Our customers run cobot packing lines that lift cartons, boards and film-wrapped trays of changing size.
They want a ready-to-connect area vacuum gripper with a foam face, with no separate vacuum unit or valve on the arm.

1. **Volume and maker.** 2,000 a year. We make pneumatic handling gear. A mould may have at most two slides, and assembly is by hand at a bench.
2. **Cost.** Works cost no more than €230, with tooling spread over three years.
3. **Load, face level.** 11 kg of airtight goods at rest, and 5 kg moved at 5 m/s² in any direction, both with a safety factor of 1.5.
4. **Mixed goods.** With a third of the face uncovered, it still lifts 3 kg with a factor of 2, without adjustment. It seals over steps of 2 mm.
5. **Room.** At most 250 x 90 mm in plan and 130 mm high overall. The robot's mounting face is at most 80 mm above the goods. Mass at most 1 kg.
6. **Robot adapter.** Two G1/4 female threads 58 mm apart across the width, and four M5 threads, 25 mm apart along the length and 48 mm across.
7. **Air.** One 10 mm hose at 4 to 6 bar, normally 5. Use at most 320 l/min of free air, even at 6 bar.
8. **Electrics.** 24 V through one five-pole, A-coded M12 plug, with two PNP signals. At most 0.15 A in all.
9. **Holding and release.** If electric power fails, the load stays held while air is on. On command, goods are free within 0.5 s, light film packs included.
10. **Monitoring.** The operator reads the vacuum at the gripper without electronics. A 4 mm hose port serves the customer's vacuum switch.
11. **Surroundings.** Carton dust. The face, and parts that dust can clog, are changed or cleaned with hand tools on site. Noise at most 80 dB(A) at 1 m.

**Design reasoning**

**What the goods ask of the vacuum**

1. **Holding force.** At rest, 11 kg x 9.81 x 1.5 = 162 N. For moves I take a friction of 0.5 and the worst direction: 5 x (9.81 + 5 x √5) x 1.5 = 157 N. The load at rest decides.

2. **24 cells of 13 mm.** Their area is 24 x 133 = 3,186 mm². At -0.6 bar that holds 191 N, and 162 N needs only -0.51 bar. Four rows of six are staggered, which leaves at least 7 mm of foam outside any cell. The pad is 10 mm thick, so a 2 mm step takes a fifth of it.

3. **A fixed restrictor for each cell.** A check valve in every cell would leak less, but means 48,000 small moving parts a year, working in carton dust. A 1.3 mm hole has nothing to stick. With eight cells open, 3 kg with a factor of 2 needs 59 N / 2,124 mm² = 0.28 bar. Each open hole then leaks 1.33 mm² x 216 m/s x 0.65, about 11 l/min, or 90 l/min in all. Holes of 2 mm would leak over 210 l/min.

**Making vacuum inside 250 x 90 mm**

4. **Ejectors, not a pump.** Moving 90 l/min across 0.28 bar takes 28,000 Pa x 0.0015 m³/s = 42 W. The plug may draw 3.6 W.

5. **Three small two-stage ejectors.** Each has a 1.3 mm throat and passes 0.2 l/s per mm² and bar absolute x 1.33 x 6 x 0.87 = 83 l/min at 5 bar. Three use 249 l/min, and 290 l/min at 6 bar. Throats of 1.4 mm would use 337 l/min. One large ejector for the same air would be √3 times as long, about 207 mm. With silencer and valves in line it needs some 290 mm.

6. **Ejectors lie lengthwise, 24 mm apart.** A cartridge is 120 mm long, so it cannot lie across the width. The valves stand at the nozzle end and the silencer at the other. Each cartridge pulls out by a bead after the silencer cover and a retainer come off, which answers the dust.

**Switching the air with 0.15 A**

7. **Piloted poppets.** A 10 mm, 1 W solenoid valve has 1.2 mm ports, or 1.1 mm². The three throats need 4 mm², so it cannot feed them directly. A direct-acting valve of the right bore needs a far stronger coil. Each small solenoid therefore works a brass poppet over a 4.2 mm port (13.9 mm²). Two coils take 2 x 42 = 84 mA.

8. **Poppet forces.** Pilot air acts on the ring between 16 and 7 mm, 163 mm².
   - Opening at 4 bar: 65 N, plus 3 N from the supply, against a 45 N spring leaves 23 N at the seat. At full 2 mm stroke, 80 N against 64 N leaves 16 N.
   - Shutting at 6 bar: 45 N less 23 N on the stem leaves 22 N.
   - Ring drag is estimated at 12 N, still to be tested.

9. **Power failure.** The suction pilot is normally open and the blow-off pilot normally closed. With air on and no power, the gripper sucks.

10. **Blow-off through a 1.2 mm throttle.** It passes about 57 l/min at 4 bar. Refilling at most 0.45 l from -0.6 bar takes 0.27 l, or about 0.3 s.

11. **A drilled valve block.** It is 6061 aluminium from 63.5 x 19.05 mm flat bar. Seven pressed steel balls close the galleries. Each cylinder, guide and seat is cut in one set-up, so they share an axis. Moulding these crossing passages into the housing would need more than two slides.

**A housing that holds vacuum and hangs from the robot**

12. **Moulded body, 113 mm long, in PA6-GF30.** Milling it from aluminium would start with a 1 kg block and lose most of it as chips, which the cost aim rules out. Vacuum draws roof and tray together with 91 x 73 mm x 0.06 = 400 N, and six screw columns help the walls to carry it.

13. **Brass threads moulded in.** The robot's G1/4 inserts have a shoulder under plastic. Gripper and 11 kg weigh about 116 N, which puts 1.6 MPa on the two shoulders. Tightening adds to that; its torque limit has to be worked out. The air, gauge and tap inserts lie under 1.5 mm of plastic. Their fittings seal on that skin, so no air can creep along the brass.

14. **Tray and plate.** Suction lifts the 3.04 mm aluminium plate with 12,300 mm² x 0.06 = 740 N against twelve posts and four corner bosses. During blow-off it hangs on four M3 screws. A 5 mm sponge gasket, squeezed to 3.1 mm, follows its bow, estimated at 0.9 mm and still to be tested.

15. **Height.** The pad takes 10 mm, the tray 19.2 and the upper unit 41.2. The 34.5 mm valve block with its end plate fills the last.

16. **The gauge faces the M12 plug's end.** With the dial toward a long side and 30° inward, it would come within about 24 mm of the mounting axis, and a cobot's usual 63 mm flange reaches 31.5 mm. Facing the plug's end, the back of the case is 45 - 7 = 38 mm from the axis.

**How each piece is made**

- Body: moulded with a slide at each end; ejector seats reamed, because draft would spoil the seals.
- Tray and plug cover: PC-ABS, plain two-plate moulds. Silencer cover: PC-ABS, two slides.
- Diffusers and mixing tubes: acetal, moulded with a core pin from each end.
- Check flaps: moulded NBR. Poppet seals: NBR, cured onto the poppets.
- Nozzles, poppets and G-thread inserts: turned brass C360.
- Suction plate, retainer and end plate: laser-cut 5052, with no press tools to pay for. The restrictors are drilled to hold their size.
- Pad and plate gasket: self-adhesive sponge, die-cut. Sound insulation: moulded foam.
- Cover spacers: parted off from aluminium tube. Springs: coiled stainless wire.
- Board: FR4, with a transistor for each coil.
- Bought: solenoids, 40 mm gauge, fittings, M12 plug, inlet screen, M3, M4 and M5 inserts, standoffs, balls, board connectors, O-rings, small gaskets and screws.

**Assembly, hose and leads**

1. Heat-set the M3 and M4 inserts in the body.
2. Press balls into the block; fit poppets, springs, end plate and solenoids.
3. Lay five O-rings on the body's end wall, screw on the valve unit, then fit the board and coil plugs.
4. Push in the ejectors and screw on the retainer.
5. Lay the O-ring in the tray and screw the tray on from below.
6. Slide on the silencer cover with insulation and spacers; fit its two long screws.
7. Connect the M12 leads, whose loop lets the plug cover lift clear, and lower that cover.
8. Offer up the plate and gasket; tighten four corner screws from above. Stick on the pad.
9. Drop in the inlet screen; fit gauge and fittings. Test vacuum, air use, blow-off and holding without power.

For service, the pad peels off, and a pin clears a restrictor through its cell.

**Check against the brief**

- Volume and tooling: met; no mould has more than two slides.
- Cost: not costed. The moulded housing, flat-bar block, laser-cut sheet and identical poppets serve it. Parts, labour and tooling over 6,000 pieces must be summed against €230 before release.
- 11 kg at rest: not yet shown. At -0.6 bar the factor is 1.77 against 1.5, but whether the ejectors reach the -0.51 bar needed, at 4 to 6 bar supply, is to be tested.
- 5 kg moving: to be tested. The pull is 157 N against 191 N, but friction is assumed, and tall goods also tip the pad in sideways moves.
- A third uncovered, and 2 mm steps: to be tested.
- Room: met, 220 x 80 x 116 mm, with 70.4 mm from goods to mounting face.
- Mass: met; specified at 810 g, while the sum of the pieces is estimated at 861 g, to be weighed.
- Adapter threads, hose and plug: met.
- Air: with blow-off shut, 290 l/min at 6 bar is under 320, but the nozzle factor of 0.87 is assumed and must be measured before the throats are fixed. With both valves open the limit is missed, at 290 + 80 = 370 l/min: the board needs an interlock, which isn't in the model yet. Valve action at 4 bar to be tested.
- Current: met in steady running, 84 mA with both coils on.
- Holding without power: met by the normally open pilot.
- Release: about 0.3 s calculated; to be tested.
- Gauge and 4 mm port: met.
- Service with hand tools: met.
- Noise: to be tested.

Missed, and to change before release: there is no non-return valve, so the load drops if air fails, and up to 11 kg could land on someone. Each ejector's exhaust must get a non-return flap. Its seat and its fixing on the spout have to be worked out, then tested for back pressure and for how long the flap holds 11 kg with the air cut off. The model doesn't have these flaps yet.

The operating instructions must make a guard on the line a condition of use, with or without flaps; the buyer has still to be asked about it. It keeps people out from under any load: even with flaps, leaky goods would fall at once, and airtight ones in time.

Weak spots still open:
- At 4 bar, a fully open poppet has only about 4 N left after ring drag. A spring 3 N weaker would leave 7 N there, and 7 N for shutting at 6 bar; it has to be set once the drag is measured.
- Even with the gauge turned, a robot wrist over 76 mm across needs an adapter that is slim on that side and taller than the gauge, about 46 mm. The model doesn't include one. It would put the wrist 116 mm above the goods, against the 80 mm allowed, so the buyer must say which wrists are used; for a wider one the gauge has to move outward.

design.py (build123d, millimetres) builds the pieces and their assembly, and ends with product, the parts list, where each made piece names the folder of its shop programs. Its other words: bodies: what moves as one, the first standing still; joins: how the copies of a body hold; joints: a tree, each at 0 in the pose drawn; holds_by: the pair that keeps a setting, or hand, or load; stops: copies that meet at the end of a range; springs: their two ends; cables: drawn only; order: each copy with the way it comes from, and how far; show: about six seconds of the product at work; stands: false if it is held, hung or bolted down; mounted: what a wall, door or bench holds; limbs: a latch, tab or flap that bends as part of its piece; carries: the load of its use; yearly: how many are made in a year; spec: the ratings, loads, sizes and flows of such a product; drives: what moves each axis; tools: tool points with their payload. Part 1 of 2:

FILE: design.py
"""Area vacuum gripper, 220 x 80, with a foam face, three ejectors and two piloted valves."""

from collections import namedtuple
from functools import cache
from math import copysign, cos, radians, sin, sqrt, tan

from build123d import *


# Outside. Pieces of the upper unit measure z from the tray's top.
LENGTH, WIDTH = 220, 80
CORNER_R, EDGE_R = 8, 6
DRAFT, BOSS_DRAFT, SEAM_DRAFT = 1, 0.75, 0.5
PAD_T, TRAY_H, UNIT_H = 10, 19.2, 41.2
SEAM_Z = PAD_T + TRAY_H
TOP_Z = SEAM_Z + UNIT_H
BODY_X0, BODY_X1 = -39.6, 73.4
PATTERN = (202.4, 62.4)
CORNERS = [(i * PATTERN[0] / 2, j * PATTERN[1] / 2) for i in (-1, 1) for j in (-1, 1)]
CLEAR = {1.6: 1.8, 2.5: 2.9, 3: 3.4, 4: 4.5}  # ISO 273 clearance holes
PRESS = 0.08
RIB_T = 1.6

# Foam pad and suction plate
PLATE_L, PLATE_W, PLATE_R = 215, 75, 5.5
PLATE_T = 3.04  # hangs on its corners; gasket and blow-off together bow it 0.9 at most, half the gasket's squeeze
CELL_D, CELL_PITCH, ROW_PITCH, ROWS, CELLS_IN_ROW = 13, 32, 16, 4, 6
CELLS = [((i - (CELLS_IN_ROW - 1) / 2 + (j % 2 - 0.5) / 2) * CELL_PITCH, (j - (ROWS - 1) / 2) * ROW_PITCH)
         for j in range(ROWS) for i in range(CELLS_IN_ROW)]
RESTRICTOR_D, PAD_R = 1.3, 2
STANDOFF_D, PLATE_STANDOFF_H = 4.2, 10  # self-clinching M3 standoff

# Tray
RIM_R = 0.8
TRAY_WALL, TRAY_TOP, PLATE_PLAY = 3.2, 2.6, 0.3
SPONGE_T, SPONGE_FREE_T, SPONGE_W, SPONGE_R = 3.1, 5, 7, 3  # soft EPDM, 50 kPa as fitted: fitted and free thickness, width, corners
SEAL_WALL_T, SEAL_CUT, TRAY_BOSS_D, CORNER_HOLE_D = 2.4, 12, 8, 4
TRAY_RIB_H, CROSS_RIB_T, POST_D, END_RIB_X = 10, 2, 3.6, 68
RIB_XS = [(i - (CELLS_IN_ROW - 1) / 2) * CELL_PITCH for i in range(CELLS_IN_ROW)]
WINDOW, WINDOW_AT = (22, 7), [(x, y) for x in (0, CELL_PITCH) for y in (-23.5, 23.5)]
TRAY_SCREWS = [(x, y) for x in (-10, 22, 62) for y in (-12, 12)]  # each pair beside a cross rib
SCREW_BOSS_D, SPIGOT_H = 9.4, 2
CORD_D, GROOVE_W, GROOVE_DEPTH, CORD_OFFSET = 1.5, 2, 1.15, 1.25  # for O-rings of 1.5 cord between flat faces

# Body
BODY_WALL, BODY_TOP, CHAMBER_R = 3.6, 3, 4
RECESS_X, CHAMBER_X0, CHAMBER_X1 = -24, -21.4, BODY_X1 - BODY_WALL
MOUNTS, MOUNT_BOSS_D = [(0, -29), (0, 29)], 19
M5_MOUNTS = [(x, y) for x in (-12.5, 12.5) for y in (-24, 24)]
INLET, TAP, GAUGE = (60.5, -13), (45, -15.5), (45, 15.5)
G14, G18, M5 = (13.157, 1.337), (9.728, 0.907), (5, 0.8)  # ISO 228 G1/4 and G1/8, ISO 261 M5: major diameter, pitch

# The inserts of the top face are knurled and moulded in. The plastic locks into a waist at their middle, or round a neck up to the face.
MouldedIn = namedtuple("MouldedIn", "thread band waist length neck sunk")
G14_INSERT, M5_INSERT = MouldedIn(G14, 16.5, 15, 10, 4, 0), MouldedIn(M5, 7, 6, 9.5, 0, 0)
# A port's insert lies under a skin of plastic and is as wide as the fitting's shoulder. The fitting seals on that skin, so the
# joint between brass and plastic has no way to the outside, and tightening only clamps the skin against the insert.
PORT_SKIN, WAIST_L = 1.5, 2
INLET_INSERT = MouldedIn(G14, 18, 16.6, 8.5, 0, PORT_SKIN)
G18_INSERT = MouldedIn(G18, 14, 12.8, 6.5, 0, PORT_SKIN)
TAP_INSERT = MouldedIn(M5, 9, 7.6, 6, 0, PORT_SKIN)
TOP_INSERTS = [(MOUNTS, G14_INSERT), (M5_MOUNTS, M5_INSERT), ([INLET], INLET_INSERT), ([GAUGE], G18_INSERT), ([TAP], TAP_INSERT)]
INSERT_WALL, INSERT_FLOOR = 2.4, 2.2

# The other inserts are heat-set in holes 0.6 and 0.7 under their knurls; what a screw clamps bears on the flange.
HeatSet = namedtuple("HeatSet", "thread hole knurl length flange flange_t")
M3_INSERT, M4_INSERT = HeatSet((3, 0.5), 4, 4.6, 6, 5.5, 0.6), HeatSet((4, 0.7), 5.6, 6.3, 8, 7.9, 0.8)

SCREEN_D, SCREEN_T, SCREEN_H = 11.4, 0.4, 3.1  # passes the G1/4 thread
INLET_SLOT, INLET_SLOT_Z = (10, 5), 25.5
SUPPLY_D, BLOW_D, SENSE_D = 4.5, 2.5, 4
STUD_D, STUD_H, STUD_PLAY = 8, 4.5, 0.3  # bosses that locate the valve block, to the inserts' flanges
FUNNEL_D, FUNNEL_L, FUNNEL_RIB_PITCH = 12, 4.3, 3.8  # leads each nozzle into its seat
TONGUE = (3, 1.8, 30)  # locates the plug cover

# Covers
COVER_WALL, LIP_L, LIP_T, LIP_PLAY, LIP_CHAMFER = 2.4, 4, 1.8, 0.2, 0.8
CORNER_BORE_D, CORNER_SEAT_Z = 6.5, 31.2
CORNER_TUBE_D = 7.2
WELL_D, WELL_SEAT_X, WELLS = 9, -98, [(-12, 30), (12, 30)]
GRILLE_RINGS, SPOKE_W, SPOKES = [(1.3, 2.7), (4, 5.5)], 1.3, 3
PLUG, PLUG_SEAT_D, PLUG_WALL, PLUG_FLAT, PLUG_KEY_T = (89, -28.5), 15, 3.4, 6.3, 2.4
INSULATION_X0, INSULATION_X1, INSULATION_GRIP, EXHAUST_D = -95.4, -42.2, 0.5, 15
COVER_BOSS_X, SPACER_D, SPACER_BORE, SPACER_L = BODY_X0 + 0.6, 7.94, 4.64, 56.5  # tube 5/16 x 0.065 inch

# Ejectors; their own z runs from the collar's seat toward the nozzle
EJECTOR_Z, EJECTOR_YS = UNIT_H / 2, (-24, 0, 24)
COLLAR_X, COLLAR_D, COLLAR_T = -30, 17.6, 2
SLEEVE_D, SLEEVE_BORE, SEAT_D, SEAT_X, LEAD_IN = 18.4, 14, 6, 69.9, 0.5
THROAT_D, JET_D, NOZZLE_INLET_D = 1.3, 1.7, 2.8  # 83 l/min each at 5 bar
NOZZLE_TIP_Z, NOZZLE_SEAT_Z, NOZZLE_FLANGE_Z, NOZZLE_END_Z = 83.5, 94, 97, 102.8
NOZZLE_FLANGE_D, NOZZLE_RING_Z, MIXER_CUP_D, MIXER_CUP_BORE, MIXER_CUP_Z = 9, 101.3, 10, 7, 81.5
MIXER_THROAT_D, MIXER_THROAT_Z, MIXER_EXIT_D, MIXER_TIP_Z = 2.7, 68, 3.6, 46
CUP_D, CUP_BORE, CUP_Z0, CUP_Z1 = 13.4, 10.4, 44, 64
DIFFUSER_THROAT_D, DIFFUSER_EXIT_D, SPOUT_D, SPOUT_Z, DIFFUSER_RING_Z = 5.4, 9.6, 13.6, -17, 4.5
GRIP_D, BEAD_L, KEY_Z, FIN_T, FIN_GUIDE_Z = 11.4, 2, -5, 1.4, 16
FLAP_T, FLAP_TIP_Z, FLAP_ROOT_Z, FLAP_END_Z, FLAP_SLIT, FLAP_OPENS = 0.8, 45, 56, 59, 4, 6
KEY_W, KEY_H, RETAINER_PLAY = 2, 1, 0.2
RETAINER_SCREWS, RETAINER_BOSS_D, SHEET_T = [(-12, 10.5), (12, 10.5)], 6.4, 1.52

# Valve unit
FACE_GAP = 0.1  # the block bears on the inserts' flanges
BLOCK_X = BODY_X1 + FACE_GAP
BLOCK_T, BLOCK_W, WING_T, WING_W, BLOCK_Z0, BLOCK_Z1 = 18.5, 41, 6, 63.5, 3.8, 38.3  # from flat bar 2 1/2 x 3/4 inch
BLOCK_SCREWS = [(y, EJECTOR_Z + dz) for y in (-26, 26) for dz in (-10.6, 10.6)]
VALVE_X, VALVE_Y = BLOCK_T / 2, 11.3
VALVE_YS = -VALVE_Y, VALVE_Y  # suction, blow-off
CYLINDER_D, CYLINDER_Z, GUIDE_D, POPPET_PLAY, STROKE, RING_LEAD_IN = 16, 17, 7, 0.06, 2, 0.4
SUPPLY_X, SUPPLY_Z, FEED_X, OUTLET_Z, RISER_X, GALLERY_X = 12.8, 28, 14.5, 34.6, 6, 3
SMALL_BALL, LARGE_BALL, BALL_PRESS, BALL_SUNK, REAMING = 4, 5, 0.03, 0.3, 0.2  # a gallery is drilled REAMING under its ball
THROTTLE_D, BLOW_Z = 1.2, 33  # 80 l/min of blow-off at 6 bar: 0.06 bar in the chamber with every cell covered
NOZZLE_PORT_RING, SUPPLY_RING, BLOW_RING = 9, 6, 3  # bores of the O-rings between body and block; with 6 bar on, 110 N a screw
FACE_RINGS = [*[(y, EJECTOR_Z, NOZZLE_PORT_RING) for y in EJECTOR_YS], (INLET[1], SUPPLY_Z, SUPPLY_RING), (VALVE_Y, BLOW_Z, BLOW_RING)]
PILOT_D, PILOT_IN_Z, PILOT_OUT_Z = 1.2, 20.8, 16.6
PORT_D, SEAT_FACE_D, SEAT_Z, SEAT_ANGLE = 4.2, 6.8, 30.5, 118
PISTON_H, PISTON_RING_Z, SPRING_POCKET, STEM_RING_Z, STEM_L = 10.4, 6.6, (11, 9.4), 15.4, 18
NOSE_D, NOSE_L, NECK_D, BUTTON_D, BUTTON_T, SEAL_SQUEEZE = 6.2, 23.6, 2.6, 3.8, 0.7, 0.25
POPPET_Z = BLOCK_Z0 + STROKE
RING_W, RING_DEPTH = 1.3, 0.8  # groove for a 1 mm O-ring at rest
# ISO 3601 rings of 1.8 cord in pneumatic glands, 11% and 12% squeezed, fitted with NLGI 2 valve grease
PISTON_RING, STEM_RING, SLIDING_W, PISTON_GLAND, STEM_GLAND = (12.8, 1.8), (3.75, 1.8), 2.4, 1.6, 1.58
SPRING_D, SPRING_WIRE, SPRING_COILS, SPRING_FREE = 10.6, 1.3, 3.25, 16.1  # 45 N shut, 64 N open
SPRING_FITTED = STROKE + SPRING_POCKET[1]
END_SCREWS, END_THREAD_L, END_DRILL_L = [(3, -19.6), (3, 19.6), (15, 0)], 5.5, 7.5
SOLENOID_T, SOLENOID_W, SOLENOID_Z0, SOLENOID_Z1, COIL_Z = 10, 10, 13, 37, 24.5
SOLENOID_YS = [copysign(SOLENOID_W / 2 + 0.5, y) for y in VALVE_YS]
SOLENOID_SCREW_Y, SOLENOID_SCREW_Z, SOLENOID_THREAD_L, SOLENOID_DRILL_L = 3.4, (PILOT_IN_Z + PILOT_OUT_Z) / 2, 4.6, 5.2
PILOT_GASKET, PILOT_RECESS, HOOD_X, HOOD_Z = (7.8, 3.4, 0.75), (8.6, 4.2, 0.6), 12.5, 29  # length, width, thickness or depth
BOARD_X, BOARD_L, BOARD_W, BOARD_T, BOARD_STANDOFF_H = 26.1, 14.4, 54, 1.6, 5
BOARD_Z = BLOCK_Z0 - SHEET_T + BOARD_STANDOFF_H
BOARD_SCREWS, BOARD_HOLE_D = [(-3.1, -16.5), (-3.1, 16.5)], 3.2  # clear of the solenoid valves
END_PLATE = (29.5, 48, 2)
PH_PITCH, PH_HOLE_D, PH_H = 2, 0.75, 6  # JST PH
SOCKETS = {"J1": (0, -23, 0, 5), "J2": (4, -16.5, -90, 2), "J3": (4, 16.5, 90, 2)}  # x, y, turn, poles

# Gauge, fittings and plug
GAUGE_TURN, GAUGE_D, GAUGE_Z, GAUGE_BACK, GAUGE_FRONT = 90, 38, 26.4, 7, -16  # nominal size 40; faces the M12 plug's end, clear of the robot's flange
DIAL_Y, DIAL_D, DIAL_T, DIAL_SWEEP, TICKS = -11, 35.4, 0.4, 270, 21
GAUGE_SEAL_T, STEM_SQUARE = 1, 12
M12_TOP, M12_PINS = 14, [(0, 0), *[(2.5 * cos(radians(a)), 2.5 * sin(radians(a))) for a in (45, 135, 225, 315)]]  # IEC 61076-2-101, A-coded
M12_REAR, M12_FLATS = -PLUG_WALL - 5, 11.2

UP = (Align.CENTER, Align.CENTER, Align.MIN)
DOWN = (Align.CENTER, Align.CENTER, Align.MAX)


# ---------------------------------------------------------------- shared features

def revolved(*outline):
    """A round body from its half section, given as (diameter, z)."""
    with BuildPart() as body:
        with BuildSketch(Plane.XZ):
            Polygon(*[(d / 2, z) for d, z in outline], align=None)
        revolve(axis=Axis.Z)
    return body.part


def ring(outer, bore, z0, z1):
    return revolved((bore, z0), (outer, z0), (outer, z1), (bore, z1))


def taper(length):
    """What draft adds to a diameter over a length."""
    return 2 * length * tan(radians(BOSS_DRAFT))


def boss(d, tip, root):
    """A drafted boss, d across at its tip."""
    return revolved((0, tip), (d, tip), (d + taper(abs(root - tip)), root), (0, root))


def seat(d, mouth, floor):
    """A drafted hole, d across at its mouth."""
    return revolved((0, mouth), (d, mouth), (d - taper(abs(floor - mouth)), floor), (0, floor))


def slab(x0, x1, y0, y1, z0, z1):
    with BuildPart() as body:
        with Locations((x0, y0, z0)):
            Box(x1 - x0, y1 - y0, z1 - z0, align=Align.MIN)
    return body.part


def rib(length, thickness, tip, root, turn=0):
    """A drafted rib that hangs from z = root."""
    with BuildPart() as body:
        with BuildSketch(Plane.XY.offset(tip)):
            Rectangle(length, thickness, rotation=turn)
        extrude(amount=root - tip, taper=-BOSS_DRAFT)
    return body.part


def along_x(y, z, x=0):
    """A place whose z runs along +x."""
    return Location((x, y, z), (0, 90, 0))


def groove(d, z, width=RING_W, depth=RING_DEPTH, bore=None):
    """The outline points of an O-ring groove in a land of d that runs in the given bore."""
    root = (bore or d) - 2 * depth
    return [(d, z - width / 2), (root, z - width / 2), (root, z + width / 2), (d, z + width / 2)]


@cache
def skin(inset=0):
    """The outer form that body and covers share."""
    with BuildPart() as body:
        with BuildSketch():
            RectangleRounded(LENGTH - 2 * inset, WIDTH - 2 * inset, CORNER_R - inset)
        extrude(amount=UNIT_H - inset, taper=DRAFT)
        fillet(body.edges().group_by(Axis.Z)[-1], EDGE_R - inset)
    return body.part


def skin_section(inset, z0, x):
    """The cross-section of the skin at x, from z0 up."""
    half = lambda z: WIDTH / 2 - inset - z * tan(radians(DRAFT))
    z1 = UNIT_H - inset
    with BuildSketch(Plane.YZ.offset(x)) as section:
        Polygon((-half(z0), z0), (half(z0), z0), (half(z1), z1), (-half(z1), z1), align=None)
        fillet(section.vertices().group_by(Axis.Y)[-1], EDGE_R - inset)
    return section.sketch


def between(x0, x1):
    return slab(x0, x1, -WIDTH, WIDTH, -UNIT_H, 2 * UNIT_H)


def chamber_outline(grow=0):
    with BuildSketch() as outline:
        with Locations(((CHAMBER_X0 + CHAMBER_X1) / 2, 0)):
            RectangleRounded(CHAMBER_X1 - CHAMBER_X0 + 2 * grow, WIDTH - 2 * BODY_WALL + 2 * grow, CHAMBER_R + grow)
    return outline.sketch


def seal_line(grow):
    """Corners of the octagon on which tray and plate seal; it leaves the corner screws outside the vacuum."""
    x, y, cut = PATTERN[0] / 2 + grow, PATTERN[1] / 2 + grow, SEAL_CUT + grow * (2 - sqrt(2))
    half = [(x, cut - y), (x, y - cut), (x - cut, y), (cut - x, y)]
    return half + [(-u, -v) for u, v in half]


def plug_seam():
    """All that lies beyond the seam of body and plug cover, which leans by the cover's draft."""
    lean = UNIT_H * tan(radians(SEAM_DRAFT))
    with BuildPart() as beyond:
        with BuildSketch(Plane.XZ):
            Polygon((BODY_X1 + 2 * lean, -UNIT_H), (LENGTH, -UNIT_H), (LENGTH, 2 * UNIT_H), (BODY_X1 - lean, 2 * UNIT_H), align=None)
        extrude(amount=WIDTH, both=True)
    return beyond.part


def corner_boss(x, y):
    """Fills a cover's corner round its counterbore, and runs on as a tube that leads the screw down to the tray"""
    size = CORNER_BORE_D + 12
    with BuildPart() as body:
        with BuildSketch(Plane.XY.offset(CORNER_SEAT_Z - COVER_WALL)):
            with Locations((x + copysign(4.2, x), y + copysign(4.2, y))):
                RectangleRounded(size, size, 5)
        extrude(amount=UNIT_H - CORNER_SEAT_Z + COVER_WALL, taper=-DRAFT)
        add(skin(1), mode=Mode.INTERSECT)
        with Locations((x, y)):
            add(boss(CORNER_TUBE_D, 0, CORNER_SEAT_Z))
    return body.part


def corner_hole():
    return seat(CORNER_BORE_D, UNIT_H, CORNER_SEAT_Z) + boss(CLEAR[3], CORNER_SEAT_Z, 0)


def waist_span(insert):
    return (-insert.neck, 0) if insert.neck else (-(insert.length + WAIST_L) / 2, -(insert.length - WAIST_L) / 2)


@cache
def insert_envelope(insert):
    """The room that a moulded-in insert takes; its top is at z = 0."""
    with BuildPart() as body:
        Cylinder(insert.band / 2, insert.length, align=DOWN)
        add(ring(insert.band + 1, insert.waist, *waist_span(insert)), mode=Mode.SUBTRACT)
    return body.part


def insert_floor(insert):
    return UNIT_H - insert.sunk - insert.length


def heat_set_hole(insert, face, way):
    """For an insert whose flange's face lies at z = face: 1 deeper than the insert, for the melt."""
    return seat(insert.hole, face + way * insert.flange_t, face + way * (insert.length + 1))


# ---------------------------------------------------------------- housing

@cache
def make_body(stock=0):
    """stock is what the reamers take out of the moulded ejector seats."""
    sleeve, nozzle_seat = SLEEVE_BORE - stock, SEAT_D - stock
    ceiling = UNIT_H - BODY_TOP
    root = ceiling + 1
    funnel_x = SEAT_X - FUNNEL_L
    with BuildPart() as chamber:
        extrude(chamber_outline(), amount=ceiling, taper=DRAFT)
        fillet(chamber.edges().group_by(Axis.Z)[-1], BODY_TOP - 0.5)
    with BuildPart() as body:
        add(skin())
        add(between(BODY_X0, BODY_X1), mode=Mode.INTERSECT)
        add((skin() & between(BODY_X1 - 1, LENGTH)) - plug_seam() - skin(COVER_WALL + 1))  # rim that meets the plug cover
        with Locations(*MOUNTS):  # flat seats that stand out of the rounded edges
            add(boss(MOUNT_BOSS_D, UNIT_H, UNIT_H - EDGE_R))

        # Vacuum chamber, open to the tray
        add(chamber.part, mode=Mode.SUBTRACT)
        for places, insert in TOP_INSERTS:
            for place in places:
                add(boss(insert.band + 2 * INSERT_WALL, insert_floor(insert) - INSERT_FLOOR, root).moved(Location(place)) & skin(1))
        with Locations((INLET[0] + 1.8, INLET[1])):  # wall round the inlet pocket
            add(rib(INLET_SLOT[0] + 8, INLET_SLOT[1] + 4, INLET_SLOT_Z - INSERT_FLOOR, root))
        with Locations(*TRAY_SCREWS):
            add(boss(SCREW_BOSS_D, M4_INSERT.flange_t - SPIGOT_H, root))
        for x, y in TRAY_SCREWS:  # ribs to the end walls; at the valve end they pass beside the blow-off port
            wall, aside = (CHAMBER_X0 - 1, 0) if x < 0 else (CHAMBER_X1 + 1, copysign(2.5, y))
            if abs(wall - x) < 15:
                with Locations(((x + wall) / 2, y + aside)):
                    add(rib(abs(wall - x), RIB_T, 2, root))
        with Locations((TRAY_SCREWS[2][0], 0)):
            add(rib(WIDTH - 2 * BODY_WALL + 1, RIB_T, ceiling - 8, ceiling + 0.2, 90))
        with Locations(*[(funnel_x, y) for y in EJECTOR_YS]), GridLocations(0, FUNNEL_RIB_PITCH, 1, 3), Locations((FUNNEL_L / 2 + 0.5, 0)):
            add(rib(FUNNEL_L + 1, RIB_T, EJECTOR_Z - FUNNEL_D / 2 - 2, root))  # the funnels are sunk in these ribs

        # Exhaust recess with the ejector sleeves and the bosses for cover and retainer
        extrude(skin_section(COVER_WALL, COVER_WALL, BODY_X0), amount=RECESS_X - BODY_X0, taper=BOSS_DRAFT, mode=Mode.SUBTRACT)
        with Locations(*[along_x(y, EJECTOR_Z) for y in EJECTOR_YS]):
            add(boss(SLEEVE_D, COLLAR_X, RECESS_X + 1))
            add(revolved((0, COLLAR_X), (SLEEVE_BORE + 2 * LEAD_IN, COLLAR_X), (sleeve, COLLAR_X + 2 * LEAD_IN + stock),
                         (sleeve, CHAMBER_X0 + 1), (0, CHAMBER_X0 + 1)), mode=Mode.SUBTRACT)
            add(revolved((0, funnel_x - 1), (FUNNEL_D + 0.2, funnel_x - 1), (FUNNEL_D, funnel_x), (nozzle_seat, SEAT_X + stock * FUNNEL_L / (FUNNEL_D - SEAT_D)),
                         (nozzle_seat, BODY_X1), (0, BODY_X1)), mode=Mode.SUBTRACT)
        with Locations(*[along_x(y, z) for y, z in WELLS]):
            add(boss(SCREW_BOSS_D, COVER_BOSS_X + M4_INSERT.flange_t, RECESS_X + 1))
            add(heat_set_hole(M4_INSERT, COVER_BOSS_X, 1), mode=Mode.SUBTRACT)
            add(seat(M4_INSERT.hole - 0.5, BODY_X0, RECESS_X), mode=Mode.SUBTRACT)
        with Locations(*[along_x(y, z) for y, z in RETAINER_SCREWS]):
            add(boss(RETAINER_BOSS_D, COLLAR_X - COLLAR_T, RECESS_X + 1))
            add(seat(2.4, COLLAR_X - COLLAR_T, RECESS_X + 1), mode=Mode.SUBTRACT)

        # Valve face
        with Locations(*[along_x(y, z) for y, z in BLOCK_SCREWS]):
            stud_end = BODY_X1 + STUD_H - M3_INSERT.flange_t
            add(revolved((0, stud_end), (STUD_D - 0.8, stud_end), (STUD_D, stud_end - 0.6), (STUD_D + 0.1, BODY_X1 - 1), (0, BODY_X1 - 1)))
            add(heat_set_hole(M3_INSERT, BODY_X1 + STUD_H, -1), mode=Mode.SUBTRACT)
        for y, z, bore in FACE_RINGS:  # a groove round each nozzle seat, a counterbore at the other ports
            outer = bore + 2 * CORD_D
            with Locations(along_x(y, z)):
                add(ring(outer, outer - 2 * GROOVE_W if bore == NOZZLE_PORT_RING else 0, BLOCK_X - GROOVE_DEPTH, BODY_X1), mode=Mode.SUBTRACT)
        for side in (-1, 1):
            y = WIDTH / 2 - COVER_WALL - LIP_PLAY
            lean = TONGUE[2] * tan(radians(DRAFT))
            with BuildSketch(Plane.YZ.offset(BODY_X1)):
                corners = [(y, 0), (y - lean, TONGUE[2]), (y - lean - TONGUE[1], TONGUE[2]), (y - TONGUE[1], 0)]
                Polygon(*[(side * u, v) for u, v in corners[::side]], align=None)
            extrude(amount=TONGUE[0], dir=(1, 0, 0))

        # Room of the moulded-in inserts, and the fittings' way through the skin
        for places, insert in TOP_INSERTS:
            with Locations(*[(x, y, UNIT_H - insert.sunk) for x, y in places]):
                add(insert_envelope(insert), mode=Mode.SUBTRACT)
                if insert.sunk:
                    add(ring(insert.thread[0] + 0.1, 0, 0, insert.sunk), mode=Mode.SUBTRACT)

        # Air passages
        with Locations(GAUGE, TAP):
            add(ring(SENSE_D, 0, UNIT_H - 13, UNIT_H), mode=Mode.SUBTRACT)
        with Locations(INLET):
            add(ring(SCREEN_D + 0.3, 0, insert_floor(INLET_INSERT) - SCREEN_T, UNIT_H), mode=Mode.SUBTRACT)
        with BuildSketch(Plane.XY.offset(INLET_SLOT_Z)):
            with Locations(INLET):
                SlotOverall(*INLET_SLOT)
        extrude(amount=insert_floor(INLET_INSERT) - INLET_SLOT_Z, taper=-BOSS_DRAFT, mode=Mode.SUBTRACT)
        with Locations(along_x(INLET[1], SUPPLY_Z)):
            add(ring(SUPPLY_D, 0, INLET[0], BODY_X1), mode=Mode.SUBTRACT)
        with Locations(along_x(VALVE_Y, BLOW_Z)):
            add(ring(BLOW_D, 0, CHAMBER_X1 - 1.5, BODY_X1), mode=Mode.SUBTRACT)
        for x, y in TRAY_SCREWS:  # insert seat, cored on up the boss
            under_inlet = x > INLET[0] and y < 0
            with Locations((x, y)):
                add(heat_set_hole(M4_INSERT, -SPIGOT_H, 1), mode=Mode.SUBTRACT)
                add(seat(M4_INSERT.hole - 0.3, 0, INLET_SLOT_Z - 3 if under_inlet else ceiling - 2), mode=Mode.SUBTRACT)
    return body.part


@cache
def make_silencer_cover():
    root = UNIT_H - 1
    with BuildSketch() as grille:
        for inner, outer in GRILLE_RINGS[::-1]:
            Circle(outer)
            Circle(inner, mode=Mode.SUBTRACT)
        with PolarLocations(0, SPOKES, start_angle=-90):
            Rectangle(GRILLE_RINGS[-1][1] + 1, SPOKE_W, align=(Align.MIN, Align.CENTER), mode=Mode.SUBTRACT)
    with BuildPart() as room:
        with BuildSketch():
            with Locations((BODY_X0 - COVER_WALL + 0.4, 0)):
                Rectangle(LENGTH, 2 * WIDTH, align=(Align.MAX, Align.CENTER))
        extrude(amount=UNIT_H, taper=DRAFT)
        add(skin(COVER_WALL), mode=Mode.INTERSECT)
    with BuildPart() as wells:  # a seat for each long screw, tied to the end wall by two ribs
        for y, z in WELLS:
            low = z - WELL_D / 2 - 1
            with Locations((WELL_SEAT_X + COVER_WALL / 2, y)):
                add(rib(WELL_D + 2 * RIB_T + 0.4, COVER_WALL - 0.1, low, root, 90))
            with Locations((WELL_SEAT_X - 6, y)), GridLocations(0, WELL_D + RIB_T + 0.4, 1, 2):
                add(rib(14, RIB_T, low, root))
        add(skin(1), mode=Mode.INTERSECT)
    with BuildPart() as cover:
        add(skin())
        add(between(-LENGTH, BODY_X0), mode=Mode.INTERSECT)
        add(room.part, mode=Mode.SUBTRACT)

        # Lip that enters the body, with its lead-in
        lip, straight = skin_section(COVER_WALL + LIP_PLAY, COVER_WALL + 2 * LIP_PLAY, BODY_X0), LIP_L - LIP_CHAMFER / tan(radians(30))
        extrude(lip, amount=straight)
        extrude(Pos(straight, 0, 0) * lip, amount=LIP_L - straight, taper=30)
        extrude(skin_section(COVER_WALL + LIP_PLAY + LIP_T, -1, BODY_X0 - COVER_WALL - 1), amount=COVER_WALL + LIP_L + 1, mode=Mode.SUBTRACT)

        add(wells.part)
        add([corner_boss(x, y) for x, y in CORNERS[:2]])
        with Locations(*CORNERS[:2]):
            add(corner_hole(), mode=Mode.SUBTRACT)
        with Locations(*[along_x(y, z) for y, z in WELLS]):
            add(revolved((0, -LENGTH / 2), (WELL_D, -LENGTH / 2), (WELL_D - 0.4, WELL_SEAT_X), (CLEAR[4], WELL_SEAT_X),
                         (CLEAR[4], WELL_SEAT_X + 3), (0, WELL_SEAT_X + 3)), mode=Mode.SUBTRACT)
        with BuildSketch(Plane.YZ.offset(-LENGTH / 2)):
            with Locations(*[(y, EJECTOR_Z) for y in EJECTOR_YS]):
                add(grille.sketch)
        extrude(amount=COVER_WALL + 0.6, mode=Mode.SUBTRACT)
    return cover.part


@cache
def make_plug_cover():
    with BuildPart() as cover:
        add(skin())
        add(skin(COVER_WALL), mode=Mode.SUBTRACT)
        add([corner_boss(x, y) for x, y in CORNERS[2:]])
        with Locations(PLUG):  # flat inside for the plug's flange
            add(boss(PLUG_SEAT_D, UNIT_H - PLUG_WALL, UNIT_H - 1))
        add(skin() & plug_seam(), mode=Mode.INTERSECT)
        with Locations(PLUG):
            add(boss(PLUG_SEAT_D, UNIT_H, UNIT_H - 2))
            add(ring(12.2, 0, UNIT_H - PLUG_WALL, UNIT_H), mode=Mode.SUBTRACT)
        with Locations((PLUG[0] + PLUG_FLAT + 0.15 + PLUG_KEY_T / 2, PLUG[1])):  # key for the flat on the plug's flange
            add(rib(9, PLUG_KEY_T, UNIT_H - PLUG_WALL - 1.8, UNIT_H - 1, 90))
        with Locations(*CORNERS[2:]):
            add(corner_hole(), mode=Mode.SUBTRACT)
    return cover.part


@cache
def make_tray():
    ceiling = TRAY_H - TRAY_TOP
    root = ceiling + 1
    seal_z = PLATE_T + SPONGE_T
    with BuildPart() as seal_wall:
        for side, mode in ((1, Mode.ADD), (-1, Mode.SUBTRACT)):
            with BuildSketch(Plane.XY.offset(seal_z)):
                Polygon(*seal_line(side * SEAL_WALL_T / 2), align=None)
            extrude(amount=root - seal_z, taper=-side * BOSS_DRAFT, mode=mode)
    with BuildPart() as tray:
        with BuildSketch():
            RectangleRounded(LENGTH, WIDTH, CORNER_R)
        extrude(amount=TRAY_H, taper=DRAFT)
        fillet(tray.edges().group_by(Axis.Z)[-1], 0.3)
        fillet(tray.edges().group_by(Axis.Z)[0], RIM_R)
        with BuildSketch():
            RectangleRounded(LENGTH - 2 * TRAY_WALL, WIDTH - 2 * TRAY_WALL, CORNER_R - TRAY_WALL)
        extrude(amount=ceiling, taper=DRAFT, mode=Mode.SUBTRACT)
        with BuildSketch():  # rebate for the plate
            RectangleRounded(PLATE_L + 2 * PLATE_PLAY, PLATE_W + 2 * PLATE_PLAY, PLATE_R + PLATE_PLAY)
        extrude(amount=PLATE_T, taper=BOSS_DRAFT, mode=Mode.SUBTRACT)

        # Sealing wall, ribs, and the posts and corner bosses that carry the plate
        add(seal_wall.part)
        add(rib(LENGTH - 2 * TRAY_WALL + 1, RIB_T, ceiling - TRAY_RIB_H, root))
        with Locations(*[(x, 0) for x in (*RIB_XS, END_RIB_X)]):
            add(rib(WIDTH - 2 * TRAY_WALL + 1, CROSS_RIB_T, ceiling - TRAY_RIB_H, root - 0.8, 90))
        with Locations(*[(x, 0) for x in RIB_XS]), GridLocations(0, ROW_PITCH * 2, 1, 2):
            add(boss(POST_D, PLATE_T, root))
        for x, y in CORNERS:
            with Locations((x - copysign(0.6, x), y - copysign(0.6, y))):
                add(rib(15, RIB_T, ceiling - TRAY_RIB_H, root, copysign(45, x * y)))
        with Locations(*CORNERS):
            add(boss(TRAY_BOSS_D, PLATE_T, root))
            add(seat(STANDOFF_D + 1, 0, TRAY_H - 2 * TRAY_TOP), mode=Mode.SUBTRACT)
            add(revolved((0, 0), (CORNER_HOLE_D, 0), (CORNER_HOLE_D, TRAY_H - 0.7), (CORNER_HOLE_D + 0.8, TRAY_H), (0, TRAY_H)), mode=Mode.SUBTRACT)

        # Face toward the body: sockets for its bosses, suction windows, gasket groove
        with Locations(*TRAY_SCREWS):
            add(boss(SCREW_BOSS_D + 3.4, ceiling - SPIGOT_H, root))
            add(revolved((0, ceiling - SPIGOT_H), (CLEAR[4], ceiling - SPIGOT_H), (CLEAR[4], TRAY_H - SPIGOT_H), (SCREW_BOSS_D + 0.3, TRAY_H - SPIGOT_H),
                         (SCREW_BOSS_D + 0.7, TRAY_H), (0, TRAY_H)), mode=Mode.SUBTRACT)
        with BuildSketch(Plane.XY.offset(ceiling)):
            with Locations(*WINDOW_AT):
                SlotOverall(*WINDOW)
        extrude(amount=TRAY_TOP, taper=-DRAFT, mode=Mode.SUBTRACT)
        with BuildSketch(Plane.XY.offset(TRAY_H)):
            add(chamber_outline(CORD_OFFSET + GROOVE_W / 2))
            add(chamber_outline(CORD_OFFSET - GROOVE_W / 2), mode=Mode.SUBTRACT)
        extrude(amount=-GROOVE_DEPTH, mode=Mode.SUBTRACT)
    return tray.part


def body_gasket():
    """A stock O-ring, laid along its groove."""
    with BuildPart() as gasket:
        with BuildSketch(Plane.YZ.offset((CHAMBER_X0 + CHAMBER_X1) / 2)):
            with Locations((WIDTH / 2 - BODY_WALL + CORD_OFFSET, 0)):
                Circle(CORD_D / 2)
        sweep(path=chamber_outline(CORD_OFFSET).face().outer_wire())
    return gasket.part


@cache
def make_insulation():
    """Open-cell foam with a straight channel for each exhaust jet."""
    length = INSULATION_X1 - INSULATION_X0
    with BuildPart() as block:
        extrude(skin_section(COVER_WALL - INSULATION_GRIP, INSULATION_GRIP, 0), amount=-length, taper=DRAFT)
        with Locations(*[along_x(y, EJECTOR_Z) for y in EJECTOR_YS]):
            add(revolved((0, -length), (EXHAUST_D - 4, -length), (EXHAUST_D, 0), (0, 0)), mode=Mode.SUBTRACT)
        with Locations(*[along_x(y, z) for y, z in WELLS]):
            add(seat(SPACER_D + 0.6, 0, -length), mode=Mode.SUBTRACT)
    return block.part


@cache
def make_cover_spacer():
    """Takes the pull of a long cover screw."""
    return ring(SPACER_D, SPACER_BORE, 0, SPACER_L)


# ---------------------------------------------------------------- suction face

@cache
def make_suction_plate():
    with BuildPart() as plate:
        with BuildSketch():
            RectangleRounded(PLATE_L, PLATE_W, PLATE_R)
            with Locations(*CORNERS):
                Circle(STANDOFF_D / 2, mode=Mode.SUBTRACT)
            with Locations(*CELLS):
                Circle(RESTRICTOR_D / 2, mode=Mode.SUBTRACT)
        extrude(amount=PLATE_T)
    return plate.part


@cache
def make_foam_pad():
    with BuildPart() as pad:
        with BuildSketch():
            RectangleRounded(PLATE_L, PLATE_W, PAD_R)
            with Locations(*CELLS):
                Circle(CELL_D / 2, mode=Mode.SUBTRACT)
        extrude(amount=PAD_T)
    return pad.part


@cache
def make_plate_gasket():
    with BuildPart() as gasket:
        with BuildSketch() as frame:
            Polygon(*seal_line(SPONGE_W / 2), align=None)
            Polygon(*seal_line(-SPONGE_W / 2), align=None, mode=Mode.SUBTRACT)
            fillet(frame.vertices(), SPONGE_R)
        extrude(amount=SPONGE_FREE_T)
    return gasket.part


# ---------------------------------------------------------------- ejector

@cache
def make_diffuser():
    land = SLEEVE_BORE - 0.2
    with BuildPart() as diffuser:
        add(revolved((DIFFUSER_EXIT_D, SPOUT_Z), (SPOUT_D - 1, SPOUT_Z), (SPOUT_D, SPOUT_Z + 0.5), (SPOUT_D, SPOUT_Z + BEAD_L),  # bead to pull on
                     (GRIP_D, SPOUT_Z + BEAD_L), (GRIP_D, KEY_Z - 1.5), (SPOUT_D, KEY_Z), (SPOUT_D, -COLLAR_T), (COLLAR_D, -COLLAR_T), (COLLAR_D, 0), (land, 0),
                     *groove(land, DIFFUSER_RING_Z, 2, 1.2, SLEEVE_BORE), (land, 8), (11, 10), (9, CUP_Z0 - 4), (CUP_D, CUP_Z0 - 1.5),
                     (CUP_D, CUP_Z1), (CUP_BORE + 0.8, CUP_Z1), (CUP_BORE, CUP_Z1 - 0.7), (CUP_BORE, CUP_Z0),
                     (DIFFUSER_THROAT_D + 1.6, CUP_Z0), (DIFFUSER_THROAT_D, CUP_Z0 - 2), (DIFFUSER_THROAT_D, 30)))
        for plane in (Plane.XZ, Plane.YZ):  # four fins keep the cartridge straight in its sleeve
            with BuildSketch(plane):
                fin = [(10, 8), (land - 0.1, 8), (land - 0.1, FIN_GUIDE_Z), (CUP_D - 0.2, FIN_GUIDE_Z + 3), (CUP_D - 0.2, CUP_Z0 - 1), (8.4, CUP_Z0 - 1)]
                Polygon(*[(d / 2, z) for d, z in fin], align=None)
                mirror(about=Plane.YZ)
            extrude(amount=FIN_T / 2, both=True)
        with BuildSketch(Plane.XZ):  # second-stage windows
            with Locations((0, (FLAP_TIP_Z + FLAP_ROOT_Z) / 2)):
                RectangleRounded(5, 6.5, 1.5)
        extrude(amount=CUP_D, both=True, mode=Mode.SUBTRACT)
        with PolarLocations(0, 2):  # keys that clock the flap
            add(slab(CUP_BORE / 2 - FLAP_T, CUP_BORE / 2 + 0.5, -0.6, 0.6, CUP_Z0, FLAP_ROOT_Z))
        add(slab(-KEY_W / 2, KEY_W / 2, -SPOUT_D / 2 - KEY_H, 0.5 - SPOUT_D / 2, KEY_Z, -COLLAR_T))  # key in the retainer
    return diffuser.part


@cache
def make_mixing_tube():
    spigot, clamp = CUP_BORE + PRESS, CUP_BORE - 2 * FLAP_T + 0.3
    with BuildPart() as tube:
        add(revolved((MIXER_EXIT_D, MIXER_TIP_Z), (5.4, MIXER_TIP_Z), (5.8, FLAP_ROOT_Z - 0.5), (clamp - 0.6, FLAP_ROOT_Z), (clamp, FLAP_ROOT_Z + 0.6),
                     (clamp, FLAP_END_Z), (spigot - 0.6, FLAP_END_Z), (spigot, FLAP_END_Z + 0.6), (spigot, CUP_Z1), (CUP_D, CUP_Z1), (CUP_D, CUP_Z1 + 1.5),
                     (6.6, CUP_Z1 + 2), (6.6, MIXER_CUP_Z - 3), (MIXER_CUP_D, MIXER_CUP_Z - 1.5), (MIXER_CUP_D, NOZZLE_SEAT_Z),
                     (MIXER_CUP_BORE + 0.8, NOZZLE_SEAT_Z), (MIXER_CUP_BORE, NOZZLE_SEAT_Z - 0.7), (MIXER_CUP_BORE, MIXER_CUP_Z),
                     (MIXER_THROAT_D + 1.3, MIXER_CUP_Z), (MIXER_THROAT_D + 0.3, MIXER_CUP_Z - 1.5), (MIXER_THROAT_D, MIXER_THROAT_Z)))
        with BuildSketch(Plane.XZ):  # first-stage windows
            with Locations((0, MIXER_CUP_Z + 3.3)):
                RectangleRounded(4.5, 5.5, 1.5)
        extrude(amount=MIXER_CUP_D, both=True, mode=Mode.SUBTRACT)
    return tube.part


NOZZLE_OUTLINE = [(3, NOZZLE_TIP_Z), (5, NOZZLE_TIP_Z + 4), (MIXER_CUP_BORE + PRESS, NOZZLE_TIP_Z + 5.5), (MIXER_CUP_BORE + PRESS, NOZZLE_SEAT_Z),
                  (NOZZLE_FLANGE_D, NOZZLE_SEAT_Z), (NOZZLE_FLANGE_D, NOZZLE_FLANGE_Z), (SEAT_D - 0.1, NOZZLE_FLANGE_Z + 2),
                  (SEAT_D - 0.1, NOZZLE_END_Z - 0.3), (SEAT_D - 0.7, NOZZLE_END_Z)]
JET_L, NOZZLE_INLET_L = 2.5, 14


def drilled(d, depth, z=0, way=-1, angle=118):
    """A drilled hole with its point."""
    return revolved((0, z), (d, z), (d, z + way * depth), (0, z + way * (depth + d / 2 / tan(radians(angle / 2)))))


@cache
def make_drive_nozzle():
    with BuildPart() as nozzle:
        add(revolved((THROAT_D, NOZZLE_TIP_Z), *NOZZLE_OUTLINE, (THROAT_D, NOZZLE_END_Z)))
        add(ring(SEAT_D, SEAT_D - 2 * RING_DEPTH, NOZZLE_RING_Z - RING_W / 2, NOZZLE_RING_Z + RING_W / 2), mode=Mode.SUBTRACT)
        add(drilled(NOZZLE_INLET_D, NOZZLE_INLET_L, NOZZLE_END_Z), mode=Mode.SUBTRACT)
        add(drilled(JET_D, JET_L, NOZZLE_TIP_Z, 1), mode=Mode.SUBTRACT)
    return nozzle.part


@cache
def make_flap():
    """A sleeve with two tongues that lie on the second-stage windows."""
    with BuildPart() as flap:
        add(ring(CUP_BORE, CUP_BORE - 2 * FLAP_T, FLAP_TIP_Z, FLAP_END_Z))
        add(slab(-CUP_D, CUP_D, -FLAP_SLIT / 2, FLAP_SLIT / 2, FLAP_TIP_Z, FLAP_ROOT_Z), mode=Mode.SUBTRACT)
    return flap.part


@cache
def make_retainer():
    with BuildPart() as retainer:
        with BuildSketch():
            with Locations(*[(y, EJECTOR_Z) for y in EJECTOR_YS]):
                Circle(COLLAR_D / 2 + 1)
            with Locations((0, (EJECTOR_Z + 5.5) / 2)):
                RectangleRounded(2 * EJECTOR_YS[-1], EJECTOR_Z - 5.5, 2)
            with Locations(*[(y, EJECTOR_Z) for y in EJECTOR_YS]):
                Circle(SPOUT_D / 2 + RETAINER_PLAY, mode=Mode.SUBTRACT)
                Rectangle(KEY_W + 2 * RETAINER_PLAY, SPOUT_D / 2 + KEY_H + RETAINER_PLAY, align=(Align.CENTER, Align.MAX), mode=Mode.SUBTRACT)
            with Locations(*RETAINER_SCREWS):
                Circle(CLEAR[3] / 2, mode=Mode.SUBTRACT)
        extrude(amount=SHEET_T)
    return retainer.part


# ---------------------------------------------------------------- valve unit

BLOCK_PROFILE = [(0, -WING_W / 2), (WING_T, -WING_W / 2), (WING_T, -BLOCK_W / 2), (BLOCK_T, -BLOCK_W / 2),
                 (BLOCK_T, BLOCK_W / 2), (WING_T, BLOCK_W / 2), (WING_T, WING_W / 2), (0, WING_W / 2)]
SOLENOID_SCREWS = [(y + side * SOLENOID_SCREW_Y, SOLENOID_SCREW_Z) for y in SOLENOID_YS for side in (-1, 1)]
# The air runs in drilled galleries, and a pressed ball closes each mouth: mouth, way in, depth, ball
GALLERIES = [
    *[((GALLERY_X, side * WING_W / 2, EJECTOR_Z), (0, -side, 0), WING_W / 2 - 2.6, SMALL_BALL) for side in (-1, 1)],  # to the outer nozzles
    *[((FEED_X, y, BLOCK_Z1), (0, 0, -1), BLOCK_Z1 - PILOT_IN_Z + 0.4, SMALL_BALL) for y in SOLENOID_YS],  # pilot feeds
    ((SUPPLY_X, -BLOCK_W / 2, SUPPLY_Z), (0, 1, 0), BLOCK_W / 2 + VALVE_Y, LARGE_BALL),  # supply to both valves
    ((VALVE_X, -BLOCK_W / 2, OUTLET_Z), (0, 1, 0), BLOCK_W / 2 + 2, LARGE_BALL),  # from the suction valve to the riser
    ((RISER_X, 0, BLOCK_Z0), (0, 0, 1), OUTLET_Z - BLOCK_Z0 + 1, LARGE_BALL),  # riser to the middle nozzle
]
# Ports in the two faces: y, z, diameter, depth
NOZZLE_PORTS = [(y, EJECTOR_Z, SEAT_D, GALLERY_X + 0.8 if y else RISER_X) for y in EJECTOR_YS]
SUPPLY_PORT, THROTTLE = (INLET[1], SUPPLY_Z, SUPPLY_D, SUPPLY_X), (VALVE_Y, BLOW_Z, THROTTLE_D, VALVE_X - 1)
PILOT_PORTS = [(y, z, PILOT_D, 5) for y in SOLENOID_YS for z in (PILOT_IN_Z, PILOT_OUT_Z)]


def mouth(at, way):
    """A place whose -z runs into a gallery."""
    return Plane(at, z_dir=-Vector(way)).location


def seat_z(d):
    """The height of the seat's cone at a diameter."""
    return SEAT_Z + (SEAT_FACE_D - d) / 2 / tan(radians(SEAT_ANGLE / 2))


def tapped(d, pitch, thread, depth):
    """A blind tapped hole that runs to -z."""
    return ring(d, 0, -thread, 0) + drilled(d - pitch, depth, angle=140)


@cache
def make_valve_block():
    with BuildPart() as block:
        with BuildSketch(Plane.XY.offset(BLOCK_Z0)):
            Polygon(*BLOCK_PROFILE, align=None)
        extrude(amount=BLOCK_Z1 - BLOCK_Z0)
        with Locations(*[(VALVE_X, y) for y in VALVE_YS]):  # cylinder, guide, seat and outlet
            add(revolved((0, BLOCK_Z0), (CYLINDER_D + 2 * RING_LEAD_IN, BLOCK_Z0), (CYLINDER_D, BLOCK_Z0 + RING_LEAD_IN / tan(radians(30))), (CYLINDER_D, CYLINDER_Z),
                         (GUIDE_D + 2 * RING_LEAD_IN, CYLINDER_Z), (GUIDE_D, CYLINDER_Z + RING_LEAD_IN / tan(radians(30))), (GUIDE_D, SUPPLY_Z),
                         (SEAT_FACE_D, SUPPLY_Z), (SEAT_FACE_D, SEAT_Z), (0, seat_z(0))), mode=Mode.SUBTRACT)
            add(drilled(PORT_D, OUTLET_Z - SEAT_Z, SEAT_Z, 1, 140), mode=Mode.SUBTRACT)
        for at, way, depth, ball in GALLERIES:
            with Locations(mouth(at, way)):
                add(drilled(ball - REAMING, depth) + ring(ball - BALL_PRESS, 0, -ball, 0), mode=Mode.SUBTRACT)
        for y, z, d, depth in (*NOZZLE_PORTS, SUPPLY_PORT, THROTTLE):
            with Locations(along_x(y, z)):
                add(drilled(d, depth, way=1, angle=140), mode=Mode.SUBTRACT)
        for y, z, d, depth in PILOT_PORTS:  # from the feed to the solenoid valve, and from it to the piston's ring face
            with Locations(along_x(y, z, BLOCK_T)):
                add(drilled(d, depth, angle=140), mode=Mode.SUBTRACT)
        with Locations(*[along_x(y, z) for y, z in BLOCK_SCREWS]):
            add(ring(STUD_D + STUD_PLAY, 0, 0, STUD_H - FACE_GAP) + ring(CLEAR[3], 0, 0, WING_T), mode=Mode.SUBTRACT)
        with Locations(*[along_x(y, z, BLOCK_T) for y, z in SOLENOID_SCREWS]):
            add(tapped(1.6, 0.35, SOLENOID_THREAD_L, SOLENOID_DRILL_L), mode=Mode.SUBTRACT)
        with Locations(*[Location((x, y, BLOCK_Z0), (180, 0, 0)) for x, y in END_SCREWS]):
            add(tapped(2.5, 0.45, END_THREAD_L, END_DRILL_L), mode=Mode.SUBTRACT)
    return block.part


def seal_top(d):
    """The height of the free seal's cone over the nose's end, at a diameter."""
    return seat_z(d) + SEAL_SQUEEZE - POPPET_Z - NOSE_L


PISTON_D, STEM_D, POPPET_L = CYLINDER_D - POPPET_PLAY, GUIDE_D - POPPET_PLAY, NOSE_L + seal_top(BUTTON_D)
POPPET_OUTLINE = [(PISTON_D - 0.6, 0), (PISTON_D, 0.3), (PISTON_D, PISTON_H - 0.3), (PISTON_D - 0.6, PISTON_H), (STEM_D, PISTON_H), (STEM_D, STEM_L),
                  (NOSE_D, STEM_L + 1), (NOSE_D, NOSE_L), (BUTTON_D, NOSE_L), (BUTTON_D, POPPET_L)]
# Root diameter, from, to
POPPET_GROOVES = [(CYLINDER_D - 2 * PISTON_GLAND, PISTON_RING_Z - SLIDING_W / 2, PISTON_RING_Z + SLIDING_W / 2),
                  (GUIDE_D - 2 * STEM_GLAND, STEM_RING_Z - SLIDING_W / 2, STEM_RING_Z + SLIDING_W / 2), (NECK_D, NOSE_L, POPPET_L - BUTTON_T)]


@cache
def make_poppet():
    """Piston, stem and a nose with a button that keys the seal. Only the seal stops it, so the spring takes up tolerance and wear."""
    with BuildPart() as poppet:
        add(revolved((0, 0), *POPPET_OUTLINE, (0, POPPET_L)))
        for root, z0, z1 in POPPET_GROOVES:
            add(ring(CYLINDER_D, root, z0, z1), mode=Mode.SUBTRACT)
        add(ring(SPRING_POCKET[0], 0, 0, SPRING_POCKET[1]), mode=Mode.SUBTRACT)
    return poppet.part


@cache
def make_poppet_seal():
    """A cone of 80 Shore A, vulcanised onto the poppet's nose and round its button."""
    top = seal_top(BUTTON_D)
    return revolved((NECK_D, 0), (NOSE_D, 0), (NOSE_D, seal_top(NOSE_D)), (BUTTON_D, top), (BUTTON_D, top - BUTTON_T), (NECK_D, top - BUTTON_T))


@cache
def make_valve_spring():
    return ring(SPRING_D, SPRING_D - 2 * SPRING_WIRE, 0, SPRING_FITTED)

@cache
def make_end_plate():
    """Closes the cylinders, vents them, and carries the board."""
    with BuildPart() as plate:
        with BuildSketch():
            RectangleRounded(*END_PLATE, align=(Align.MIN, Align.CENTER))
            with Locations(*END_SCREWS):
                Circle(CLEAR[2.5] / 2, mode=Mode.SUBTRACT)
            with Locations(*[(VALVE_X, y) for y in VALVE_YS]):
                Circle(1, mode=Mode.SUBTRACT)
            with Locations(*[(BOARD_X + x, y) for x, y in BOARD_SCREWS]):
                Circle(STANDOFF_D / 2, mode=Mode.SUBTRACT)
        extrude(amount=SHEET_T)
    return plate.part


def socket_pins(poles):
    return [((i - (poles - 1) / 2) * PH_PITCH, 0) for i in range(poles)]


def socket_place(name):
    x, y, turn, _ = SOCKETS[name]
    return Location((x, y, 0), (0, 0, turn))


@cache
def make_board():
    with BuildPart() as board:
        with BuildSketch():
            RectangleRounded(BOARD_L, BOARD_W, 1)
            with Locations(*BOARD_SCREWS):
                Circle(BOARD_HOLE_D / 2, mode=Mode.SUBTRACT)
            for name, (*_, poles) in SOCKETS.items():
                with Locations(socket_place(name)), Locations(*socket_pins(poles)):
                    Circle(PH_HOLE_D / 2, mode=Mode.SUBTRACT)
        extrude(amount=BOARD_T)
    return board.part


# ---------------------------------------------------------------- brass inserts

def moulded_insert(insert):
    with BuildPart() as sleeve:
        add(insert_envelope(insert))
        Cylinder(insert.thread[0] / 2, insert.length, align=DOWN, mode=Mode.SUBTRACT)
    return sleeve.part


@cache
def make_g14_insert():
    return moulded_insert(G14_INSERT)


@cache
def make_inlet_insert():
    return moulded_insert(INLET_INSERT)


@cache
def make_g18_insert():
    return moulded_insert(G18_INSERT)


# ---------------------------------------------------------------- bought parts

@cache
def cap_screw(d, length):
    """ISO 4762."""
    head, key = {1.6: (3, 1.5), 3: (5.5, 2.5), 4: (7, 3)}[d]
    with BuildPart() as screw:
        add(revolved((0, -length), (0.77 * d, -length), (d, 0.12 * d - length), (d, 0), (head, 0), (head, 0.9 * d), (0.91 * head, d), (0, d)))
        with BuildSketch(Plane.XY.offset(d)):
            RegularPolygon(key / 2, 6, major_radius=False)
        extrude(amount=-0.55 * d, mode=Mode.SUBTRACT)
    return screw.part


@cache
def button_screw(d, length):
    """ISO 7380."""
    head, high, key = {2.5: (4.7, 1.4, 1.5), 3: (5.7, 1.65, 2)}[d]
    with BuildPart() as screw:
        add(revolved((0, -length), (0.77 * d, -length), (d, 0.12 * d - length), (d, 0), (head, 0), (head, 0.15 * high), (0.91 * head, 0.4 * high),
                     (0.45 * head, high), (0, high)))
        with BuildSketch(Plane.XY.offset(high)):
            RegularPolygon(key / 2, 6, major_radius=False)
        extrude(amount=-0.6 * high, mode=Mode.SUBTRACT)
    return screw.part


@cache
def tapping_screw(d, length):
    head, high = 1.9 * d, 0.83 * d
    with BuildPart() as screw:
        add(revolved((0, -length), (0.2 * d, -length), (d, 0.8 * d - length), (d, 0), (head, 0), (head, 0.58 * high), (0.65 * head, high), (0, high)))
        with Locations((0, 0, high)), PolarLocations(0, 2, angular_range=180):
            Box(0.5 * head, 0.2 * d, 0.5 * high, align=DOWN, mode=Mode.SUBTRACT)
    return screw.part


@cache
def o_ring(bore, cord):
    with BuildPart() as seal:
        Torus((bore + cord) / 2, cord / 2)
    return seal.part


@cache
def steel_ball(d):
    with BuildPart() as ball:
        Sphere(d / 2)
    return ball.part


@cache
def heat_set_insert(insert):
    """The knurl, which melts its way into the wall, is drawn at the size of its hole"""
    return ring(insert.flange, insert.thread[0], -insert.flange_t, 0) + revolved(
        (insert.thread[0], -insert.flange_t), (insert.hole, -insert.flange_t), (insert.hole - taper(insert.length - insert.flange_t), -insert.length), (insert.thread[0], -insert.length))


def push_in_fitting(hose, d, high, hex_high, thread, thread_length, bore):
    """Straight push-in fitting with its release ring and a groove for the face seal."""
    collet = 0.1 * high + 0.3
    with BuildPart() as fitting:
        with BuildSketch():
            RegularPolygon(d / 2 + 0.1, 6, major_radius=False)
            Circle(0.555 * d, mode=Mode.INTERSECT)
        extrude(amount=hex_high)
        add(revolved((0, -thread_length), (thread - 1, -thread_length), (thread, 0.5 - thread_length), (thread, 0), (d - 1, 0), (d, hex_high),
                     (d, high - collet - 1.3), (d - 0.8, high - collet - 0.9), (hose + 2, high - collet - 0.9), (hose + 2, high - collet),
                     (d - 0.4, high - collet), (d, high - collet + 0.3), (d, high - 0.5), (d - 1, high), (0, high)))
        add(revolved((0, bore[1]), (bore[0], bore[1]), (bore[0], hex_high), (hose + 0.1, hex_high), (hose + 0.1, high - 0.5), (hose + 0.9, high), (0, high)),
            mode=Mode.SUBTRACT)
        add(ring(thread + 2.05, thread - 0.55, 0, RING_DEPTH), mode=Mode.SUBTRACT)
    return fitting.part


def inlet_screen():
    """A cup that the inlet fitting keeps on its seat."""
    with BuildPart() as screen:
        with BuildSketch():
            Circle(SCREEN_D / 2)
            with GridLocations(1.7, 1.7, 5, 3):
                Circle(0.7, mode=Mode.SUBTRACT)
        extrude(amount=SCREEN_T)
        add(ring(SCREEN_D, SCREEN_D - 2 * SCREEN_T, 0, SCREEN_H))
    return screen.part


def gauge_face(y):
    """A plane on the gauge's axis that looks toward the reader."""
    return Plane((0, y, GAUGE_Z), (1, 0, 0), (0, -1, 0))


def gauge_stem():
    with BuildPart() as stem:
        add(revolved((0, -7), (G18[0] - 1, -7), (G18[0], -6.5), (G18[0], GAUGE_SEAL_T), (14.5, GAUGE_SEAL_T), (14.5, 3.2), (13.5, 3.7), (0, 3.7)))
        add(slab(-STEM_SQUARE / 2, STEM_SQUARE / 2, -STEM_SQUARE / 2, STEM_SQUARE / 2, 3.7, 12))
        add(ring(3, 0, -7, 8), mode=Mode.SUBTRACT)
    return stem.part


def gauge_case():
    with BuildPart() as case:
        with BuildSketch(gauge_face(GAUGE_BACK)):
            Circle(GAUGE_D / 2)
        extrude(amount=GAUGE_BACK - DIAL_Y + 2)
        fillet(case.edges().group_by(Axis.Y)[-1], 1.2)
        with BuildSketch(gauge_face(DIAL_Y)):
            Circle(DIAL_D / 2)
        extrude(amount=2, mode=Mode.SUBTRACT)
        with BuildSketch(gauge_face(DIAL_Y)):
            Circle(0.65)
        extrude(amount=-4, mode=Mode.SUBTRACT)
        add(slab(-STEM_SQUARE / 2, STEM_SQUARE / 2, -STEM_SQUARE / 2, STEM_SQUARE / 2, 0, 12), mode=Mode.SUBTRACT)
    return case.part


def gauge_dial():
    with BuildPart() as dial:
        with BuildSketch(gauge_face(DIAL_Y)):
            Circle(DIAL_D / 2)
            Circle(0.9, mode=Mode.SUBTRACT)
            for count, length, width in ((TICKS, 1.2, 0.35), (TICKS // 2 + 1, 2.2, 0.7), (TICKS // 4 + 1, 3, 0.7)):
                with PolarLocations(DIAL_D / 2 - 2.4, count, 90 - DIAL_SWEEP / 2, DIAL_SWEEP, endpoint=True):
                    Rectangle(length, width, align=(Align.MAX, Align.CENTER), mode=Mode.SUBTRACT)
        extrude(amount=DIAL_T)
    return dial.part


def gauge_lens():
    depth = DIAL_Y - 2 - GAUGE_FRONT
    with BuildPart() as lens:
        with Locations(gauge_face(DIAL_Y - 2)):
            add(revolved((DIAL_D - 1.2, DIAL_T - 2), (DIAL_D, DIAL_T - 2), (DIAL_D, 0), (GAUGE_D + 0.2, 0), (GAUGE_D + 0.2, depth - 0.8), (GAUGE_D - 1.4, depth),
                         (DIAL_D - 0.6, depth), (DIAL_D - 1.6, depth - 0.4), (0, depth - 0.4), (0, depth - 1.4), (DIAL_D - 1.2, depth - 1.4)))
        with Locations(gauge_face(GAUGE_FRONT)), PolarLocations(GAUGE_D / 2, 2):  # notches to prise it off
            Box(2.4, 0.8, 1.2, align=DOWN, mode=Mode.SUBTRACT)
    return lens.part


def gauge_pointer():
    with BuildPart() as pointer:
        with BuildSketch(gauge_face(DIAL_Y - 1.5)):
            with PolarLocations(0, 1, 90 - DIAL_SWEEP / 2):
                Polygon((-8.5, -1.5), (0, -1.5), (2, -1), (14, -0.15), (14, 0.15), (2, 1), (0, 1.5), (-8.5, 1.5), align=None)
            Circle(2.4)
        extrude(amount=0.4)
        with BuildSketch(gauge_face(DIAL_Y - 2.2)):
            Circle(0.6)
        extrude(amount=-6.2)
    return pointer.part
